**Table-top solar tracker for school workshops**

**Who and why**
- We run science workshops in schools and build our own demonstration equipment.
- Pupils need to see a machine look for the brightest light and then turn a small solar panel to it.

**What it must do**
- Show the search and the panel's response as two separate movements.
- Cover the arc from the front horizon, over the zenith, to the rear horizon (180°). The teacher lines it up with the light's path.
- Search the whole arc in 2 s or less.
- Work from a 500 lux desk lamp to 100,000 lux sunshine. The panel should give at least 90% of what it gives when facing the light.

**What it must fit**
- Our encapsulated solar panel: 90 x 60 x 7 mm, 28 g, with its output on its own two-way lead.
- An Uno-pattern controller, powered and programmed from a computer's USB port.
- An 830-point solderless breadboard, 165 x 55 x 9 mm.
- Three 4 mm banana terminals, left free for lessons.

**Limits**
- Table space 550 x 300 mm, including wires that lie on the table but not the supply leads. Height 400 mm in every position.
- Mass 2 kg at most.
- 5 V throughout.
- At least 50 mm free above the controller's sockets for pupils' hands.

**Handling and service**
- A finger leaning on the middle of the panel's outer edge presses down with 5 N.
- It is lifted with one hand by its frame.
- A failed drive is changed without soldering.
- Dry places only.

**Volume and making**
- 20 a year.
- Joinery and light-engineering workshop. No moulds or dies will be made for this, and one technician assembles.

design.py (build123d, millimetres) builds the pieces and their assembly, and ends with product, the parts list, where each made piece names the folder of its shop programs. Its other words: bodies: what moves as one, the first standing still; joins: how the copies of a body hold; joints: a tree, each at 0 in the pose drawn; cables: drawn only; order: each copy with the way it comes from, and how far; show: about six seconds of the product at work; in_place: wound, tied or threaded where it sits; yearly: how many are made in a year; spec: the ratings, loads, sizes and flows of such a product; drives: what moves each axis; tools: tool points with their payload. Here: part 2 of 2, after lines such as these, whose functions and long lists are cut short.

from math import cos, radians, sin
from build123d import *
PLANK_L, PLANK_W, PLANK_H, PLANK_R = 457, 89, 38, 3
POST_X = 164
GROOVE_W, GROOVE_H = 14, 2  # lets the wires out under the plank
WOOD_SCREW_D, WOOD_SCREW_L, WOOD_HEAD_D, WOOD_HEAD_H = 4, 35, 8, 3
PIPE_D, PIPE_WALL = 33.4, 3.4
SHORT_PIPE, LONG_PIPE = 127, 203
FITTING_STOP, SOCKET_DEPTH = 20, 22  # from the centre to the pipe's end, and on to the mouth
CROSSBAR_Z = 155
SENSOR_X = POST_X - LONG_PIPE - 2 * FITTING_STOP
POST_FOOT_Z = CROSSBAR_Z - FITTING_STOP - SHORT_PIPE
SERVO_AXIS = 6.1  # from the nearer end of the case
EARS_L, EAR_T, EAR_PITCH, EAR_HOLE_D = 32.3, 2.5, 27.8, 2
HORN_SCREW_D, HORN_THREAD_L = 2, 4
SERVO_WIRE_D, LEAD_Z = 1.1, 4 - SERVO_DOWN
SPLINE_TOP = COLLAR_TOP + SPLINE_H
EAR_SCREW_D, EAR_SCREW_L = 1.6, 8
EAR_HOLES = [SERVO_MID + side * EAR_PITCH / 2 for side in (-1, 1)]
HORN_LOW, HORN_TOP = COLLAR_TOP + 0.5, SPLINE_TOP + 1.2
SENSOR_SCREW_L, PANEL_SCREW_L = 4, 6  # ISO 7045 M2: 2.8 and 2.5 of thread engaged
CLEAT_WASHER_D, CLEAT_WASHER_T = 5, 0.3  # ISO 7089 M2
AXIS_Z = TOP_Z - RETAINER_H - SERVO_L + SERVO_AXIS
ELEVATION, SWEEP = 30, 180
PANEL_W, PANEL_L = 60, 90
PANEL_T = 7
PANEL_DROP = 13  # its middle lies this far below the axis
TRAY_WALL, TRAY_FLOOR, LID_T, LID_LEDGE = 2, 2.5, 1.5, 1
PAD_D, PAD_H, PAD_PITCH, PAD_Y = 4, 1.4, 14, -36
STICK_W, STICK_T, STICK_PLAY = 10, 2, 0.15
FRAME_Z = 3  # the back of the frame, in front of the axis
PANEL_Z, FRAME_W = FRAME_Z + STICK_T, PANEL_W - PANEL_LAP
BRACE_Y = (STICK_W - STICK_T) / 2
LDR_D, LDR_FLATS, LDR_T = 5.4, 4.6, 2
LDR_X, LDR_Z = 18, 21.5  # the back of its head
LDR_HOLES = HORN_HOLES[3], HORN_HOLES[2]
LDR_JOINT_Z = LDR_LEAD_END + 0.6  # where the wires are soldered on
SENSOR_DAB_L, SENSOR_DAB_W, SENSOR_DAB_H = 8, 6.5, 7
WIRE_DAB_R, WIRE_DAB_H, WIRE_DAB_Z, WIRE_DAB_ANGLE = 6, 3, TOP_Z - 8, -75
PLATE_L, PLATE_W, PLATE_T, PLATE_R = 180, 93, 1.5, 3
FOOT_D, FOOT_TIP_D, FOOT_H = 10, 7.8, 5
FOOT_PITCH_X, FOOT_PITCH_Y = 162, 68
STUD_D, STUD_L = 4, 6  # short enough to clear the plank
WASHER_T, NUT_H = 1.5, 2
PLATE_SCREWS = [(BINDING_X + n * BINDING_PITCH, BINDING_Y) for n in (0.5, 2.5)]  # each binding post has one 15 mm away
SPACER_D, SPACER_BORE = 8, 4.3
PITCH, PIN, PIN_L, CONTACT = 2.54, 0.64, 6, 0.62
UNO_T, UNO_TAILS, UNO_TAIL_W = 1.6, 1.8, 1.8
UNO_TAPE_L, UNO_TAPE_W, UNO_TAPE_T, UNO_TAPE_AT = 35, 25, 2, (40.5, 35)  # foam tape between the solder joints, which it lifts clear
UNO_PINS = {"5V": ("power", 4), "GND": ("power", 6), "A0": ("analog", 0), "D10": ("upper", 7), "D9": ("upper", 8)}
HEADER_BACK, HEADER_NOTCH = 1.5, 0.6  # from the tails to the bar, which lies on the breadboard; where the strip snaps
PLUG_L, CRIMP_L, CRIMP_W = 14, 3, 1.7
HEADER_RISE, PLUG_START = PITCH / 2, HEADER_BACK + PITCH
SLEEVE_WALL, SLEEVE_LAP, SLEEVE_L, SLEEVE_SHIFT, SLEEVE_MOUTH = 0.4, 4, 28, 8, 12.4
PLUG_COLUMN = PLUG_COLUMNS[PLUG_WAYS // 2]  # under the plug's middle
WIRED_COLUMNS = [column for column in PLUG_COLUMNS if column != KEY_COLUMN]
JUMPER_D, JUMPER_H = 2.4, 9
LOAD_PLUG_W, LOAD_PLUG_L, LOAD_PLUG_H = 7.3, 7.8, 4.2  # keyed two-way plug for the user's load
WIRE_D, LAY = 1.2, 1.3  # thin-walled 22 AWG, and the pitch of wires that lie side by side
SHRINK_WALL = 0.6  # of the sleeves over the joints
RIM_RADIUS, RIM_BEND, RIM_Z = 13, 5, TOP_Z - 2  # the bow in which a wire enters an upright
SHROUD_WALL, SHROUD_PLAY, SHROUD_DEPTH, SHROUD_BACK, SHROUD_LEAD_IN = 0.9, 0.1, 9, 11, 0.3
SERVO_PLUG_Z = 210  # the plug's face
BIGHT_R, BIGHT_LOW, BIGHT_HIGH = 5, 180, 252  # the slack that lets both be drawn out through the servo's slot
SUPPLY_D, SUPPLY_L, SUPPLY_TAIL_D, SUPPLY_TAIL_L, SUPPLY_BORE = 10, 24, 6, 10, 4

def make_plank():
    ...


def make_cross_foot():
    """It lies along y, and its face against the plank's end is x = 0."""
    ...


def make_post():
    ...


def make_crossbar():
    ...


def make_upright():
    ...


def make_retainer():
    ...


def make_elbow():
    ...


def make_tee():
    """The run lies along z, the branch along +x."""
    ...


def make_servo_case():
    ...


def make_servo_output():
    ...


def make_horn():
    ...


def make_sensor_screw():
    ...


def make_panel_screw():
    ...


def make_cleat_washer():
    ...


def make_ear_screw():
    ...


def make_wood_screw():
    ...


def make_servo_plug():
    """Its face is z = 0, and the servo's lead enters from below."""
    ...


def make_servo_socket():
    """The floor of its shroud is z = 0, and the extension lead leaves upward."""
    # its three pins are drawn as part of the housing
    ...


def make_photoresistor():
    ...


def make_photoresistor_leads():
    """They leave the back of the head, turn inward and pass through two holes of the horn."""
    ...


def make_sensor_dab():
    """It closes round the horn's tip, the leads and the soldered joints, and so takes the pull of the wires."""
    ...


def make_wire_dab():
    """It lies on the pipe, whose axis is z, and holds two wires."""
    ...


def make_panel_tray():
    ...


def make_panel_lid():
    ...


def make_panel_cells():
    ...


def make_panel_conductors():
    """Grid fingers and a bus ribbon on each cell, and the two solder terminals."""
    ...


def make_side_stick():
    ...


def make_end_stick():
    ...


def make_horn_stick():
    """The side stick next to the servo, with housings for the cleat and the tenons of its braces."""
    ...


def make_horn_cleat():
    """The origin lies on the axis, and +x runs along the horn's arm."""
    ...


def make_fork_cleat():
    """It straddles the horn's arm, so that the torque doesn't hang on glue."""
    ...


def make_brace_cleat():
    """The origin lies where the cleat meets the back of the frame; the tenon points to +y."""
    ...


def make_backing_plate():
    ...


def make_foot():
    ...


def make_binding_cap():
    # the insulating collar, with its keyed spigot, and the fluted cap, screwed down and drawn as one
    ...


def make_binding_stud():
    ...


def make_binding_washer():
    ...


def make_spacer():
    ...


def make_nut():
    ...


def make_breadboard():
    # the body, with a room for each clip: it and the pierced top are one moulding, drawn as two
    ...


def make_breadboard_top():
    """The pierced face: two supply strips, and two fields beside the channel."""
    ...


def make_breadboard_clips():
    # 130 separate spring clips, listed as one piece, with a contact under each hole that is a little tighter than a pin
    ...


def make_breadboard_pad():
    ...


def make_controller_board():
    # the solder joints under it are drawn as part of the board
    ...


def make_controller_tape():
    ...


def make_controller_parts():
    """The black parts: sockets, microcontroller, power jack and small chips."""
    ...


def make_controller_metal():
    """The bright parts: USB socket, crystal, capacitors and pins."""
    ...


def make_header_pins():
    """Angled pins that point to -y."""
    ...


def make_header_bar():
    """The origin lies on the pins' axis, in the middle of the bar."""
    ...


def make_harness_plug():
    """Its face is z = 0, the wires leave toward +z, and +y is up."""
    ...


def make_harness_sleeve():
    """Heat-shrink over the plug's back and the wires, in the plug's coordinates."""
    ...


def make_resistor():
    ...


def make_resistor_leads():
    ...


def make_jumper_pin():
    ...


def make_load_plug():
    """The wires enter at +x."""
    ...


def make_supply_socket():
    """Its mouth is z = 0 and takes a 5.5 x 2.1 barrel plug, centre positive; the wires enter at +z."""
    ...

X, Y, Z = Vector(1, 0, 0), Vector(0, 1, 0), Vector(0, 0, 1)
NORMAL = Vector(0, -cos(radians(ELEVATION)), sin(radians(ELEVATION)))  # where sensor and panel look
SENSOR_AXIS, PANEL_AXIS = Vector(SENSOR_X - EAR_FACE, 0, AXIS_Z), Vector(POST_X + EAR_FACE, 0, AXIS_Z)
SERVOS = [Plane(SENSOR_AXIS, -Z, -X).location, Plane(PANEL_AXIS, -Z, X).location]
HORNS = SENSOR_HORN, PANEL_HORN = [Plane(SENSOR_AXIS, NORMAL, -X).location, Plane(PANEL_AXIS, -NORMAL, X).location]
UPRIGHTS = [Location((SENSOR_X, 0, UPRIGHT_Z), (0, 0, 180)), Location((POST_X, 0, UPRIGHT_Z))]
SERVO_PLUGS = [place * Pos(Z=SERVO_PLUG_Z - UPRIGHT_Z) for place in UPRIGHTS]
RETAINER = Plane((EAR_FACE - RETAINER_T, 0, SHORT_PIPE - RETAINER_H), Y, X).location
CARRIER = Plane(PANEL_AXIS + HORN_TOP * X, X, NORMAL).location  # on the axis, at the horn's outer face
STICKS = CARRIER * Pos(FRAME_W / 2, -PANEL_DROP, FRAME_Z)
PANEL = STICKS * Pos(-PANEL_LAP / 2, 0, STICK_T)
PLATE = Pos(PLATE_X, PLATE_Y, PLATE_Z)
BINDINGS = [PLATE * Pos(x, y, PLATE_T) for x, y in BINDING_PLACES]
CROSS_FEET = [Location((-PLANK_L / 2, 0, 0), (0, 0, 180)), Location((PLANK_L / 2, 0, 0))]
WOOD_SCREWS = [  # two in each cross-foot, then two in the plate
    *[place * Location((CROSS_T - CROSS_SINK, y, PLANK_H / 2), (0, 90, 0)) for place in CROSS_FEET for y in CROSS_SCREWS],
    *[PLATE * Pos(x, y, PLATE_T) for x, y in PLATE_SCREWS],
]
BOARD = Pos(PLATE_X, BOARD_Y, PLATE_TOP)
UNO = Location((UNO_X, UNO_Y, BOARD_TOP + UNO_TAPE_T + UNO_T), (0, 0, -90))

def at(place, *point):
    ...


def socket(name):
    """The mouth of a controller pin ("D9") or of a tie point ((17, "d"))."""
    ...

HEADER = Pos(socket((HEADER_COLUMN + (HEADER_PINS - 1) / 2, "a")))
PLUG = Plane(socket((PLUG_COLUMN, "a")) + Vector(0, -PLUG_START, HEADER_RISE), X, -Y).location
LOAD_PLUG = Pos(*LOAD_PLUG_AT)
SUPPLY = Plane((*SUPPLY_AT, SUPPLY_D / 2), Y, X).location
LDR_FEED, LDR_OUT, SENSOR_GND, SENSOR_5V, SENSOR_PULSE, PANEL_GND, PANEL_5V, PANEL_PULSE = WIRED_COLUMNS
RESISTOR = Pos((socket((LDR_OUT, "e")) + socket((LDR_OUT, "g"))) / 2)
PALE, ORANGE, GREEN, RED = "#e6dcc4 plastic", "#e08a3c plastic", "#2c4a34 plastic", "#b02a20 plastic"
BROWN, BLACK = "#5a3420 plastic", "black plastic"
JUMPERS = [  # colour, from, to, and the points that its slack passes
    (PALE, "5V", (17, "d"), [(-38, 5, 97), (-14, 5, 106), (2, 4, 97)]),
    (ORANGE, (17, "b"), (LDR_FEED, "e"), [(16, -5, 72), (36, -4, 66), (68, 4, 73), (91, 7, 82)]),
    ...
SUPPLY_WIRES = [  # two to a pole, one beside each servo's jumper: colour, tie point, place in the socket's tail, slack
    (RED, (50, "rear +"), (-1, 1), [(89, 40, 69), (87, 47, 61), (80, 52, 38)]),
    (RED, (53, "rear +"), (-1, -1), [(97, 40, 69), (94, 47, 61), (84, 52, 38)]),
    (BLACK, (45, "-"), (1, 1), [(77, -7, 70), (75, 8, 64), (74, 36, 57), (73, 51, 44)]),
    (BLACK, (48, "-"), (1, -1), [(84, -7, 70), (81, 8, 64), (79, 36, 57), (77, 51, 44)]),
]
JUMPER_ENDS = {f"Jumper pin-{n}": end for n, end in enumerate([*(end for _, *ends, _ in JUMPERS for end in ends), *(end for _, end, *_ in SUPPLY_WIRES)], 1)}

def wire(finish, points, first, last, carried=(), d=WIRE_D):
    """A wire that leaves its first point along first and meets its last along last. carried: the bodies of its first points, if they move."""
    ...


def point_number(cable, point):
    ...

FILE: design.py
def spliced(cable, joint):
    """A unit's own wire as far as the joint, and the pale wire that is soldered on there."""
    n = point_number(cable, joint)
    return [{**cable, "through": cable["through"][:n + 1]}, {"d": WIRE_D, "finish": PALE, "through": cable["through"][n:]}]


def shrunk(cable, first, last, cores):
    through = cable["through"][point_number(cable, first):point_number(cable, last) + 1]
    return {"d": round(cores * LAY + 2 * SHRINK_WALL, 1), "finish": "black rubber", "through": through}


def jumper(finish, start, end, slack):
    a, b = socket(start) + JUMPER_H * Z, socket(end) + JUMPER_H * Z
    return wire(finish, [a, *slack, b], Z, -Z)


def supply_wire(finish, end, lane, slack):
    """From the servos' supply socket up the back of the plank and into a rail."""
    across, up = (k * LAY / 2 for k in lane)
    tail = [at(SUPPLY, across, up, SUPPLY_L + z) for z in (0, SUPPLY_TAIL_L)]
    rise = tail[-1] + Vector(22 - up, 0, 18)
    return wire(finish, [*tail, tail[-1] + 3 * X, rise, *reversed(slack), socket(end) + JUMPER_H * Z], X, -Z)


def around(x, radius, angle, z, side=0):
    """A point beside the pipe that stands at x; side moves it round the pipe by that many millimetres."""
    a = radians(angle) + side / radius
    return x + radius * cos(a), radius * sin(a), z


def over_rim(x, angle, side):
    """From the outside of an upright over its rim, and down past the servo."""
    bow = [(RIM_RADIUS + RIM_BEND * cos(radians(a)), RIM_Z + RIM_BEND * sin(radians(a))) for a in (0, 60, 120, 180)]
    return [around(x, radius, angle, z, side) for radius, z in (*bow, (RIM_RADIUS - RIM_BEND, RIM_Z - 5), (RIM_RADIUS - RIM_BEND + 1, AXIS_Z - 30), (RIM_RADIUS - RIM_BEND + 1, SERVO_PLUG_Z - PLUG_L))]


def through_elbow(y):
    return [(SENSOR_X + 2 * BIGHT_R, y, CROSSBAR_Z + 16), (SENSOR_X + 28, y, CROSSBAR_Z - 4), (SENSOR_X + 60, y, CROSSBAR_Z - 6)]


def into_tee(y):
    return [(POST_X - 60, y, CROSSBAR_Z - 6), (POST_X - 24, y, CROSSBAR_Z - 4)]


def to_plug(column):
    """Down the post, out under the plank, round a loop on the table and up into the harness plug."""
    n = WIRED_COLUMNS.index(column)
    lane, low = n - (len(WIRED_COLUMNS) - 1) / 2, GROOVE_H / 2
    a, up = (n // 3 - 1) * LAY, n % 3 * LAY  # its place in the bundle
    x, edge = POST_X + lane * LAY, -PLANK_W / 2
    post = [(x, -3, 60), (x, -3, 14), (x, -3, 9), (x, -11, low), (x, -15, low), (x, edge + 4, low), (x, edge, low)]
    loop = [(150, -51 - a, low + up), (134 + a, -54 - a, low + up), (122 + a, -74, low + up), (118 + a, -102, low + up), (108, -114 - a, low + up), (99 - a, -102, low + up + 1), (104 - a, -80 - up, 10), (113 - a, -68 - up, 30)]
    mouth, far, crimp = SLEEVE_SHIFT + lane * LAY, PLUG_L + SLEEVE_L, (column - PLUG_COLUMN) * PITCH
    sleeve = [(mouth, -4, far + 11), (mouth, 0, far + 1), (mouth - 0.4, 0, far - 3), (crimp, 0, PLUG_L + 5), (crimp, 0, PLUG_L + 1), (crimp, 0, PLUG_L - CRIMP_L)]
    return [*post, *loop, *(at(PLUG, *p) for p in sleeve)]


def servo_wires(n):
    """The three-core lead of the sensor's (0) or the panel's (1) servo as far as its plug, and the pale extension from the socket on."""
    turn = [(BIGHT_R * (1 + cos(radians(a))), BIGHT_R * sin(radians(a))) for a in range(0, 181, 45)]
    plug, back = SERVO_PLUG_Z - PLUG_L, SERVO_PLUG_Z + SHROUD_BACK
    hand = (-1, 1)[n]  # the sensor's servo, plug and socket face the other way, and their cores turn with them
    for core, finish in zip((-1, 0, 1), (BROWN, RED, ORANGE)):
        y, way, column = hand * core * LAY, hand * core * PITCH, (SENSOR_5V, PANEL_5V)[n] + core
        start = at(SERVOS[n], SERVO_AXIS - 1.5, 0, LEAD_Z) + y * Y
        lead = [(2 * BIGHT_R, y, back + 8), (2 * BIGHT_R, y, BIGHT_LOW + 5), *((out, y, BIGHT_LOW - z) for out, z in turn), (0, way, plug - 3), (0, way, plug), (0, way, plug + CRIMP_L)]
        extension = [(0, way, back - CRIMP_L), (0, way, back), (0, way, back + 3), (0, y, BIGHT_HIGH - 5), *((-out, y, BIGHT_HIGH + z) for out, z in reversed(turn)), (-2 * BIGHT_R, y, BIGHT_HIGH - 5), (-2 * BIGHT_R, y, plug)]
        lead, extension = ([((SENSOR_X - out, POST_X + out)[n], across, z) for out, across, z in points] for points in (lead, extension))
        frame = [(POST_X + 2 + (2 + core) * LAY, y, CROSSBAR_Z - 10)] if n else [*through_elbow(y), *into_tee(y), (POST_X + core * LAY - LAY / 2, -3, CROSSBAR_Z - 36)]
        yield wire(finish, [start, start - 12 * Z, *lead], -Z, Z, d=SERVO_WIRE_D)
        yield wire(PALE, [*extension, *frame, *to_plug(column)], Z, Y)


def sensor_wire(n):
    """From a lead of the photoresistor in a free loop behind the upright, up its back and in at its mouth."""
    side, y = (n - 0.5) * LAY, 4 + n * LAY
    held = [at(SENSOR_HORN, LDR_HOLES[n] - back, -out, LDR_JOINT_Z - down) for back, out, down in ((0, 0, 0), (0, SENSOR_DAB_W / 2, 0), (3, 11, 2))]
    loop = [*held, (-111 + side, -7, 232), (-110 + side, 1, 207), (-102 + side, 12, 189 + side), around(SENSOR_X, 24, 108, 184 + side)]
    back = [around(SENSOR_X, 23, 80, 202, side), around(SENSOR_X, 19, 72, 250, side), around(SENSOR_X, RIM_RADIUS + RIM_BEND, 70, RIM_Z - 5, side), *over_rim(SENSOR_X, 70, side)]
    inside = [*through_elbow(y), *into_tee(y), (POST_X + (n - 3.5) * LAY, 0, CROSSBAR_Z - 36)]
    return wire(PALE, [*loop, *back, *inside, *to_plug(LDR_FEED + n)], at(SENSOR_HORN, 0, -1, 0) - SENSOR_AXIS, Y, ["sensor"] * len(held))


def splice(hand):
    """The way of a wire through the sleeve that hangs free at the tee's rim."""
    return [around(POST_X, radius, angle, z, hand * 0.7 * LAY) for radius, angle, z in ((26, -62, 176), (23.4, -85, 193), (21.5, -108, 208), (19.8, -128, 218))]


def panel_run(finish, hand):
    """From a terminal of the panel in a free loop to the splice, up through the dab of glue, which is its first hold, then down the frame to the load."""
    side, skin = hand * LAY / 2, PIPE_D / 2 + 0.9
    outlet = [at(PANEL, x, y, TRAY_FLOOR + 1.2) for x, y in ((hand * (PAD_PITCH - PAD_D) / 2, PAD_Y - 1), (side, -PANEL_L / 2), (side, -PANEL_L / 2 - 3))]
    loop = [(213 + side, -46, 188 - side), (193, -30 + side, 170 - side)]
    up = [around(POST_X, skin + 0.4, -134, 238, side), around(POST_X, skin + 0.5, -104, 265, side), *(around(POST_X, skin, WIRE_DAB_ANGLE, WIRE_DAB_Z + z, side) for z in (-8, -4, 2))]
    x, low, edge = POST_X + side, GROOVE_H / 2, PLANK_W / 2
    down = [(x + 2, -6, CROSSBAR_Z), (x - 2, 4, 100), (x, 3, 14), (x, 3, 9), (x, 11, low), (x, 15, low), (x, edge - 4, low), (x, edge, low)]
    table = [(185, 62 - side, low), (212 + side, 76, low), (213 + side, 104, low), *(at(LOAD_PLUG, k, hand * PITCH / 2, LOAD_PLUG_H / 2) for k in (LOAD_PLUG_L, LOAD_PLUG_L / 2, LOAD_PLUG_L / 2 - 2.5))]
    points = [*outlet, *loop, *splice(hand), *up, *over_rim(POST_X, WIRE_DAB_ANGLE, side), *down, *table]
    return wire(finish, points, at(PANEL, -hand, -1, 0) - PANEL.position, -X, ["panel"] * len(outlet))


def panel_wires():
    """The red and the black wire, the pale wires that are soldered to them, and their sleeve."""
    yield from spliced(panel_run(RED, 1), splice(1)[1])
    yield from spliced(panel_run(BLACK, -1), splice(-1)[2])
    yield shrunk(panel_run(BLACK, 0), splice(0)[0], splice(0)[-1], 2)


if __name__ == "__main__":
    upright, retainer, case, output, horn = make_upright(), make_retainer(), make_servo_case(), make_servo_output(), make_horn()
    ear_screw, servo_plug, servo_socket, end_stick, brace = make_ear_screw(), make_servo_plug(), make_servo_socket(), make_end_stick(), make_brace_cleat()
    foot, cap, stud, insulator, nut, pin = make_foot(), make_binding_cap(), make_binding_stud(), make_binding_washer(), make_nut(), make_jumper_pin()
    cross_foot, wood_screw, spacer = make_cross_foot(), make_wood_screw(), make_spacer()
    assembly = Compound(children=[
        Location() * make_plank(),  # Plank-1
        *[place * cross_foot for place in CROSS_FEET],  # Cross foot
        *[place * wood_screw for place in WOOD_SCREWS],  # Wood screw
        Location((POST_X, 0, POST_FOOT_Z)) * make_post(),  # Post-1
        Location((POST_X, 0, CROSSBAR_Z), (0, 0, 180)) * make_tee(),  # Tee-1
        Location((SENSOR_X + FITTING_STOP, 0, CROSSBAR_Z), (0, 90, 0)) * make_crossbar(),  # Crossbar-1
        Location((SENSOR_X, 0, CROSSBAR_Z)) * make_elbow(),  # Elbow-1
        *[place * upright for place in UPRIGHTS],  # Upright
        *[place * RETAINER * retainer for place in UPRIGHTS],  # Retainer
        *[place * case for place in SERVOS],  # Servo case
        *[place * Pos(x, 0, EAR_T) * ear_screw for place in SERVOS for x in EAR_HOLES],  # Ear screw
        *[place * servo_plug for place in SERVO_PLUGS],  # Servo plug
        *[place * servo_socket for place in SERVO_PLUGS],  # Servo socket
        *[place * output for place in HORNS],  # Servo output
        *[place * horn for place in HORNS],  # Horn
        SENSOR_HORN * Pos(Z=HORN_TOP) * make_sensor_screw(),  # Sensor screw-1
        PANEL_HORN * Pos(Z=HORN_TOP + STICK_T) * make_cleat_washer(),  # Cleat washer-1
        PANEL_HORN * Pos(Z=HORN_TOP + STICK_T + CLEAT_WASHER_T) * make_panel_screw(),  # Panel screw-1
        SENSOR_HORN * make_photoresistor(),  # Photoresistor-1
        SENSOR_HORN * make_photoresistor_leads(),  # Photoresistor leads-1
        SENSOR_HORN * make_sensor_dab(),  # Sensor glue dab-1
        Location((POST_X, 0, WIRE_DAB_Z), (0, 0, WIRE_DAB_ANGLE)) * make_wire_dab(),  # Wire glue dab-1
        PANEL * make_panel_tray(),  # Solar panel tray-1
        PANEL * make_panel_cells(),  # Solar panel cells-1
        PANEL * make_panel_conductors(),  # Solar panel conductors-1
        PANEL * make_panel_lid(),  # Solar panel lid-1
        STICKS * Pos(X=-(FRAME_W - STICK_W) / 2) * make_horn_stick(),  # Horn stick-1
        STICKS * Pos(X=(FRAME_W - STICK_W) / 2) * make_side_stick(),  # Side stick-1
        *[STICKS * Location((0, side * (PANEL_L - STICK_W) / 2), 90) * end_stick for side in (-1, 1)],  # End stick
        PANEL_HORN * Pos(Z=HORN_TOP) * make_horn_cleat(),  # Horn cleat-1
        PANEL_HORN * Pos(Z=HORN_TOP - STICK_T) * make_fork_cleat(),  # Fork cleat-1
        *[CARRIER * Location((STICK_T, side * BRACE_Y + STICK_T / 2, FRAME_Z), (90, 0, 0)) * brace for side in (-1, 1)],  # Brace cleat
        PLATE * make_backing_plate(),  # Backing plate-1
        *[PLATE * place * foot for place in GridLocations(FOOT_PITCH_X, FOOT_PITCH_Y, 2, 2)],  # Foot
        *[PLATE * Pos(x, y, -FOOT_H) * spacer for x, y in PLATE_SCREWS],  # Spacer
        BINDINGS[0] * cap,  # Red binding cap-1
        BINDINGS[1] * cap,  # Black binding cap-1
        BINDINGS[2] * cap,  # Green binding cap-1
        *[place * stud for place in BINDINGS],  # Binding stud
        *[place * Pos(Z=-PLATE_T - WASHER_T) * insulator for place in BINDINGS],  # Binding washer
        *[place * Pos(Z=-PLATE_T - WASHER_T - NUT_H) * nut for place in BINDINGS],  # Nut
        BOARD * make_breadboard_pad(),  # Breadboard pad-1
        BOARD * make_breadboard(),  # Breadboard-1
        BOARD * make_breadboard_top(),  # Breadboard top-1
        BOARD * make_breadboard_clips(),  # Breadboard clips-1
        UNO * Pos(*UNO_TAPE_AT, -UNO_T) * make_controller_tape(),  # Controller tape-1
        UNO * make_controller_board(),  # Controller board-1
        UNO * make_controller_parts(),  # Controller parts-1
        UNO * make_controller_metal(),  # Controller metal-1
        HEADER * Pos(0, -HEADER_BACK - PITCH / 2, HEADER_RISE) * make_header_bar(),  # Header bar-1
        HEADER * make_header_pins(),  # Header pins-1
        PLUG * make_harness_plug(),  # Harness plug-1
        PLUG * make_harness_sleeve(),  # Harness sleeve-1
        RESISTOR * make_resistor(),  # Resistor-1
        RESISTOR * make_resistor_leads(),  # Resistor leads-1
        *[Pos(socket(end)) * pin for end in JUMPER_ENDS.values()],  # Jumper pin
        LOAD_PLUG * make_load_plug(),  # Load plug-1
        SUPPLY * make_supply_socket(),  # Supply socket-1
    ])

SERVO = "hobby servo micro 13 g, metal gears, 0.18 N m"
SOLAR = "encapsulated solar panel 1 V 0.3 W, 90 x 60 x 7"
BINDING = "binding post 4 mm, short M4 stud, 10 A"
BREADBOARD = "solderless breadboard, 830 points, 1 A a contact, with adhesive back"
CONTROLLER = "Arduino Uno R3 controller board, 5 V, USB-B socket and DC jack"
LDR = "photoresistor 5 mm, light sensor GL5549"
PIN_HEADER = "pin header 1x10, 2.54 mm pitch, angled, 6 mm tails, 3 A"
DIVIDER = "resistor 330 ohm 0.25 W"  # between the cell's 35 ohm in full sun and its 4k under a lamp
HOT_MELT = "hot-melt glue (EVA resin)"
PVC = "#eeeadb plastic"
BIRCH = "maple"
PANEL_UNIT = ["Solar panel tray-1", "Solar panel cells-1", "Solar panel conductors-1", "Solar panel lid-1"]
FRAME_STICKS = ["Horn stick-1", "Side stick-1", "End stick-1", "End stick-2"]
BRACES = ["Brace cleat-1", "Brace cleat-2"]
CAPS = ["Red binding cap-1", "Black binding cap-1", "Green binding cap-1"]
FEET = [f"Foot-{n}" for n in range(1, 5)]


def put(copies, way, travel):
    return {"put": copies, "from": list(way), "travel": travel}


def fit_servo(n, outward):
    """The lead is plugged and stowed, and the case slides down its slot after it; the retainer then goes in behind the upper ear."""
    return [
        {"group": f"servo lead {n}", "steps": [{"put": [f"Servo socket-{n}"]}, put([f"Servo plug-{n}"], -Z, 15)]},
        put([f"@servo lead {n}"], Z, SHORT_PIPE),
        put([f"Servo case-{n}", f"Servo output-{n}"], Z, 45),
        put([f"Retainer-{n}"], Z, 15),
        put([f"Ear screw-{2 * n - 1}", f"Ear screw-{2 * n}"], outward, 20),
    ]


product = {
    "name": "PVC pipe solar tracker",
    "yearly": 20,
    "pieces": {
        "Plank": {"folder": "plank", "material": "pine", "finish": "pine"},
        "Cross foot": {"folder": "cross_foot", "material": "pine", "finish": "pine"},
        "Wood screw": {"bought": f"TAPPING {WOOD_SCREW_D}x{WOOD_SCREW_L}"},
        "Spacer": {"bought": f"nylon spacer {SPACER_D} x {SPACER_BORE} x {FOOT_H}", "material": "pa6", "finish": BLACK, "grams": 0.2},
        "Post": {"folder": "post", "material": "PVC", "finish": PVC},
        "Crossbar": {"folder": "crossbar", "material": "PVC", "finish": PVC},
        "Upright": {"folder": "upright", "material": "PVC", "finish": PVC},
        "Retainer": {"folder": "retainer", "material": BIRCH, "finish": BIRCH},
        "Horn stick": {"folder": "horn_stick", "material": BIRCH, "finish": BIRCH},
        "Side stick": {"folder": "side_stick", "material": BIRCH, "finish": BIRCH},
        "End stick": {"folder": "end_stick", "material": BIRCH, "finish": BIRCH},
        "Horn cleat": {"folder": "horn_cleat", "material": BIRCH, "finish": BIRCH},
        "Fork cleat": {"folder": "fork_cleat", "material": BIRCH, "finish": BIRCH},
        "Brace cleat": {"folder": "brace_cleat", "material": BIRCH, "finish": BIRCH},
        "Backing plate": {"folder": "backing_plate", "material": "aluminium 5052-H32", "finish": "black paint"},
        "Tee": {"bought": "PVC socket tee, 1 inch schedule 40", "material": "PVC", "finish": PVC, "grams": 63},
        "Elbow": {"bought": "PVC socket elbow 90 deg, 1 inch schedule 40", "material": "PVC", "finish": PVC, "grams": 50},
        "Servo case": {"bought": SERVO, "material": "pa6, glass-filled", "finish": BLACK, "grams": 12.7},
        "Servo output": {"bought": SERVO, "material": "brass", "finish": "brass", "grams": 0.7, "threads": [{"male": False, "d": HORN_SCREW_D, "pitch": 0.4, "from": [0, 0, SPLINE_TOP], "to": [0, 0, SPLINE_TOP - HORN_THREAD_L]}]},
        "Horn": {"bought": "single-arm horn for a 21-tooth 4.8 mm spline", "material": "pom", "finish": "white plastic", "grams": 0.4},
        "Sensor screw": {"bought": f"ISO7045 M2x{SENSOR_SCREW_L}"},  # set with thread locker, which is not drawn
        "Panel screw": {"bought": f"ISO7045 M2x{PANEL_SCREW_L}"},  # tightened to 0.03 N m, which the wood bears, with thread locker that is not drawn
        "Cleat washer": {"bought": "ISO7089 M2"},
        "Ear screw": {"bought": f"TAPPING {EAR_SCREW_D}x{EAR_SCREW_L}"},
        "Servo plug": {"bought": "keyed connector plug 1x3, 2.54 mm pitch, 3 A, as it comes on the lead", "material": "pbt", "finish": BLACK, "grams": 0.4},
        "Servo socket": {"bought": "keyed in-line connector socket 1x3, 2.54 mm pitch, 3 A, shrouded", "material": "pbt", "finish": BLACK, "grams": 0.8},
        "Photoresistor": {"bought": LDR, "material": "ceramic", "finish": "#c9b9a0 plastic", "grams": 0.15},
        "Photoresistor leads": {"bought": LDR, "material": "tinned copper", "finish": "tinned", "grams": 0.04},
        "Sensor glue dab": {"bought": HOT_MELT + ", on the horn", "material": "resin", "finish": "#eeeee6 plastic", "grams": 0.4},
        "Wire glue dab": {"bought": HOT_MELT + ", on the pipe", "material": "resin", "finish": "#e4dfc6 plastic", "grams": 0.1},
        "Solar panel tray": {"bought": SOLAR, "material": "ABS", "finish": BLACK, "grams": 16},
        "Solar panel cells": {"bought": SOLAR, "material": "silicon", "finish": "#1c2048 plastic", "grams": 1.5},
        "Solar panel conductors": {"bought": SOLAR, "material": "tinned copper", "finish": "tinned", "grams": 0.5},
        "Solar panel lid": {"bought": SOLAR, "material": "acrylic", "finish": "clear", "grams": 10},
        "Foot": {"bought": "self-adhesive rubber foot 10 x 5, 1.5 kg", "material": "polyurethane", "finish": "black rubber", "grams": 0.3},
        "Red binding cap": {"bought": BINDING, "material": "pa6", "finish": RED, "grams": 1.3},
        "Black binding cap": {"bought": BINDING, "material": "pa6", "finish": BLACK, "grams": 1.3},
        "Green binding cap": {"bought": BINDING, "material": "pa6", "finish": "#12281e plastic", "grams": 1.3},
        "Binding stud": {"bought": BINDING, "material": "brass, nickel-plated", "finish": "nickel", "grams": 3.4, "threads": [{"male": True, "d": STUD_D, "pitch": 0.7, "from": [0, 0, 0], "to": [0, 0, -STUD_L]}]},
        "Binding washer": {"bought": "insulating washer 11 x 4.1 x 1.5", "material": "pa6", "finish": BLACK, "grams": 0.14},
        "Nut": {"bought": "ISO4035 M4"},
        "Breadboard": {"bought": BREADBOARD, "material": "ABS", "finish": "#e8e6d6 plastic", "grams": 41},
        "Breadboard top": {"bought": BREADBOARD, "material": "ABS", "finish": "#e8e6d6 plastic", "grams": 12},
        "Breadboard clips": {"bought": BREADBOARD, "material": "phosphor bronze", "finish": "nickel", "grams": 28},
        "Breadboard pad": {"bought": BREADBOARD, "material": "adhesive tape", "finish": "white plastic", "grams": 2},
        "Controller tape": {"bought": f"double-sided foam tape {UNO_TAPE_L} x {UNO_TAPE_W} x {UNO_TAPE_T}", "material": "adhesive tape", "finish": "grey plastic", "grams": 1.2},
        "Controller board": {"bought": CONTROLLER, "material": "FR4", "finish": "#14467a plastic", "grams": 11},
        "Controller parts": {"bought": CONTROLLER, "material": "pbt", "finish": BLACK, "grams": 8},
        "Controller metal": {"bought": CONTROLLER, "material": "tinned brass", "finish": "tinned", "grams": 6},
        "Header bar": {"bought": PIN_HEADER, "material": "pbt", "finish": BLACK, "grams": 0.2},
        "Header pins": {"bought": PIN_HEADER, "material": "brass", "finish": "tinned", "grams": 0.6},
        "Harness plug": {"bought": "crimp connector plug 1x9, 2.54 mm pitch, 3 A, keyed by polarising ribs and one blanked way", "material": "pbt", "finish": BLACK, "grams": 1.4},
        "Harness sleeve": {"bought": "heat-shrink sleeve", "material": "polyolefin", "finish": "black rubber", "grams": 0.7},
        "Resistor": {"bought": DIVIDER, "material": "ceramic", "finish": "#c8a878 paint", "grams": 0.1},
        "Resistor leads": {"bought": DIVIDER, "material": "tinned copper", "finish": "tinned", "grams": 0.06},
        "Jumper pin": {"bought": "jumper wire's moulded plug, 0.64 mm pin, 1 A", "material": "brass in pvc", "finish": BLACK, "grams": 0.1},
        "Load plug": {"bought": "keyed connector plug 1x2, 2.54 mm pitch, 3 A", "material": "pa6", "finish": "white plastic", "grams": 0.3},
        "Supply socket": {"bought": "in-line DC barrel socket 5.5 x 2.1, 24 V 2.5 A", "material": "brass in pvc", "finish": BLACK, "grams": 4},
    },
    "bodies": {
        "frame": ["Plank-1"],
        "sensor": ["Servo output-1", "Horn-1", "Sensor screw-1", "Photoresistor-1", "Photoresistor leads-1", "Sensor glue dab-1"],
        "panel": ["Servo output-2", "Horn-2", "Cleat washer-1", "Panel screw-1", *PANEL_UNIT, *FRAME_STICKS, "Horn cleat-1", "Fork cleat-1", *BRACES],
    },
    "joins": [
        ["Post-1", "Plank-1", "glue"],  # epoxy
        *[[f"Cross foot-{n}", "Plank-1", "glue"] for n in (1, 2)],  # wood glue, besides the screws
        # the five pipe joints are solvent-welded over primer, not glued
        *[[length, "Tee-1", "glue"] for length in ("Post-1", "Crossbar-1", "Upright-2")],
        *[[length, "Elbow-1", "glue"] for length in ("Crossbar-1", "Upright-1")],
        # epoxy; a servo is held by its two ear screws, and leaves up its slot once they are out and the retainer is prised off
        *[[f"Retainer-{n}", f"Upright-{n}", "glue"] for n in (1, 2)],
        ["Sensor glue dab-1", "Horn-1", "glue"],  # it holds by closing round the arm, since glue hardly sticks to acetal
        ["Sensor glue dab-1", "Photoresistor leads-1", "glue"],
        ["Wire glue dab-1", "Upright-2", "glue"],
        *[[copy, "Solar panel tray-1", "glue"] for copy in FRAME_STICKS],
        *[["Horn cleat-1", copy, "glue"] for copy in ("Horn stick-1", "Fork cleat-1", *BRACES)],
        ["Horn cleat-1", "Horn-2", "glue"],  # hot glue takes up the fork's play; the centre screw and the fork carry the panel
        *[[copy, "Horn stick-1", "glue"] for copy in BRACES],
        *[[copy, "Backing plate-1", "glue"] for copy in (*FEET, "Breadboard pad-1")],  # self-adhesive
        *[[copy, "Plank-1", "rests"] for copy in FEET],
        # the panel and the controller come so joined: each is one bought unit, drawn in groups of like parts
        *[[copy, "Solar panel tray-1", "glue"] for copy in ("Solar panel cells-1", "Solar panel lid-1")],
        ["Solar panel conductors-1", "Solar panel cells-1", "solder"],
        *[[copy, "Controller board-1", "solder"] for copy in ("Controller parts-1", "Controller metal-1")],
        *[["Controller tape-1", copy, "glue"] for copy in ("Controller board-1", "Breadboard top-1")],  # self-adhesive
        ["Harness sleeve-1", "Harness plug-1", "press"],  # shrunk on with hot air
        # the rest are spring contacts, which plug in and pull out by hand, not press fits
        ["Header pins-1", "Breadboard clips-1", "press"],
        ["Resistor leads-1", "Breadboard clips-1", "press"],
        ["Harness plug-1", "Header pins-1", "press"],
        *[[f"Servo plug-{n}", f"Servo socket-{n}", "press"] for n in (1, 2)],
        *[[copy, "Controller parts-1" if end in UNO_PINS else "Breadboard clips-1", "press"] for copy, end in JUMPER_ENDS.items()],
    ],
    "joints": [
        {"name": "sensor", "type": "hinge", "on": "frame", "moves": "sensor", "at": list(SENSOR_AXIS), "axis": [-1, 0, 0], "range": [-ELEVATION, SWEEP - ELEVATION]},
        {"name": "panel", "type": "hinge", "on": "frame", "moves": "panel", "at": list(PANEL_AXIS), "axis": [-1, 0, 0], "range": [-ELEVATION, SWEEP - ELEVATION]},
    ],
    # Each servo gives 0.18 N m at stall and a third of that in steady use, and turns 60 degrees in 0.1 s without load.
    "drives": [{"joint": joint, "by": [f"Servo case-{n}", f"Servo output-{n}"], "rated": 0.06, "peak": 0.18, "speed": 600, "brake": False} for n, joint in enumerate(("sensor", "panel"), 1)],
    "tools": [
        {"on": "Horn-1", "at": list(at(SENSOR_HORN, LDR_X + LDR_T, 0, LDR_Z)), "payload_kg": 0.002},
        {"on": "Horn cleat-1", "at": list(at(PANEL, 0, 0, PANEL_T)), "payload_kg": 0.04},
    ],
    # Servo rail, 5 V, 1.6 A with both servos stalled: from a regulated 5 V 2 A adapter with its own overload cut-out, at the supply socket
    #   Plus goes to the rear + rail and minus to the front - rail, each by two 22 AWG wires, and each servo has its own jumpers: 0.8 A at most on a 1 A contact.
    #   Wires and contacts, about 0.3 ohm to each servo, leave it 4.8 V at stall.
    # Logic rail, 5 V, 0.07 A: from a computer or charger at the controller's USB socket
    #   Beyond the controller it feeds only the photoresistor, through column 17. The two rails share only their ground, on the front - rail.
    # Sensor servo (motor, H-bridge and potentiometer in its case): ground, servo rail and pulses from D9, by ways 4 to 6 of the harness plug and its own plug.
    # Panel servo: ground, servo rail and pulses from D10, by ways 7 to 9 and its own plug.
    #   Both servo sockets have one pinout, counted from the same bevel: ground (brown), servo rail (red), pulses (orange).
    # Photoresistor: logic rail by way 1; back by way 2 to A0, and through 330 ohm to the - rail on the controller's side of all motor current.
    #   Facing the light, 30 and 60 degrees off, A0 reads 925, 912 and 853 of 1023 in full sun, 554, 521 and 397 at 10,000 lux, and 76, 67 and 42 at 500 lux.
    #   The cell takes 19 mW at most, and the resistor 76 mW.
    # Solar panel: 1 V 0.3 A in full sun, by its own pair to the load plug, apart from the controller.
    # The binding posts carry no wires. There are no brakes and no stop button: unplugging the supply socket cuts the drives.
    "cables": [
        *servo_wires(0),
        *servo_wires(1),
        sensor_wire(0),
        sensor_wire(1),
        *panel_wires(),
        *[jumper(*row) for row in JUMPERS],
        *[supply_wire(*row) for row in SUPPLY_WIRES],
    ],
    # The frame is cemented flat on the bench, with the ears' seats square to it and a draw cord laid through elbow, crossbar and tee; it is propped level while the post's epoxy cures.
    # The wires are drawn in before their crimps enter the harness plug, and each servo is run to its pose before its horn goes on
    "order": [
        {"put": ["Plank-1"]},
        put(["Cross foot-1"], -X, 20),
        put(["Cross foot-2"], X, 20),
        put(["Wood screw-1", "Wood screw-2"], -X, 50),
        put(["Wood screw-3", "Wood screw-4"], X, 50),
        {"group": "pipe frame", "steps": [
            {"put": ["Tee-1"]},
            put(["Post-1"], -Z, 30),
            put(["Crossbar-1"], -X, 30),
            put(["Elbow-1"], -X, 30),
            put(["Upright-1", "Upright-2"], Z, 30),
        ]},
        put(["@pipe frame"], Z, 40),
        *fit_servo(1, -X),
        *fit_servo(2, X),
        put(["Horn-1"], -X, 10),
        put(["Sensor screw-1"], -X, 10),
        put(["Photoresistor-1", "Photoresistor leads-1"], -X, 12),
        {"put": ["Sensor glue dab-1"], "in_place": "poured"},
        {"group": "panel", "steps": [
            {"put": PANEL_UNIT},
            *[put([copy], -NORMAL, 10) for copy in (*FRAME_STICKS, "Horn cleat-1")],
            put(BRACES, -NORMAL, 30),
            put(["Fork cleat-1"], -X, 10),
            put(["Horn-2"], -X, 10),
        ]},
        put(["@panel"], X, 15),
        put(["Cleat washer-1"], X, PANEL_W),
        put(["Panel screw-1"], X, PANEL_W + PANEL_SCREW_L),
        {"put": ["Wire glue dab-1"], "in_place": "poured"},
        {"group": "breadboard", "steps": [
            {"put": ["Backing plate-1"]},
            *[put([copy, f"Binding stud-{n}"], Z, 12) for n, copy in enumerate(CAPS, 1)],
            put([f"Binding washer-{n}" for n in (1, 2, 3)], -Z, 10),
            put([f"Nut-{n}" for n in (1, 2, 3)], -Z, 10),
            put(FEET, -Z, 10),
            put(["Breadboard pad-1", "Breadboard-1", "Breadboard top-1", "Breadboard clips-1"], Z, 25),
        ]},
        put(["Spacer-1", "Spacer-2"], Z, 20),
        put(["@breadboard"], Z, 30),
        put(["Wood screw-5", "Wood screw-6"], Z, 50),
        put(["Controller tape-1"], Z, 10),
        put(["Controller board-1", "Controller parts-1", "Controller metal-1"], Z, 20),
        put(["Header bar-1", "Header pins-1"], Z, 15),
        {"group": "harness", "steps": [{"put": ["Harness plug-1"]}, put(["Harness sleeve-1"], -Y, 12)]},
        put(["@harness"], -Y, 15),
        put(["Resistor-1", "Resistor leads-1"], Z, 15),
        *[put([copy], Z, 20) for copy in JUMPER_ENDS],
        put(["Load plug-1", "Supply socket-1"], Z, 10),
    ],
    "show": [
        {"move": {"sensor": -ELEVATION}, "seconds": 0.4},
        {"move": {"sensor": SWEEP - ELEVATION}, "seconds": 1.4},
        {"move": {"sensor": 40}, "seconds": 0.6},
        {"move": {"panel": 40}, "seconds": 0.7},
        {"move": {"sensor": 100}, "seconds": 0.6},
        {"move": {"panel": 100}, "seconds": 0.8},
        {"move": {"sensor": 0}, "seconds": 0.6},
        {"move": {"panel": 0}, "seconds": 1},
    ],
    "spec": {
        "grams": 1650,
        "size": [499, 250, 310],
        "volts": 5,
        "loads": [{"on": "Solar panel tray-1", "newtons": 5, "way": [0, 0, -1], "at": list(at(PANEL, PANEL_W / 2, PANEL_DROP, 0))}],  # a finger's push on the panel's outer edge
        "ip": 0,  # bare electronics and open pipes: for dry rooms
        "work": [{"drive": joint, "by": "motor", "out": joint, "travel": SWEEP, "newtons": load, "rated": 60} for joint, load in (("sensor", 1), ("panel", 10))],  # N mm
    },
}
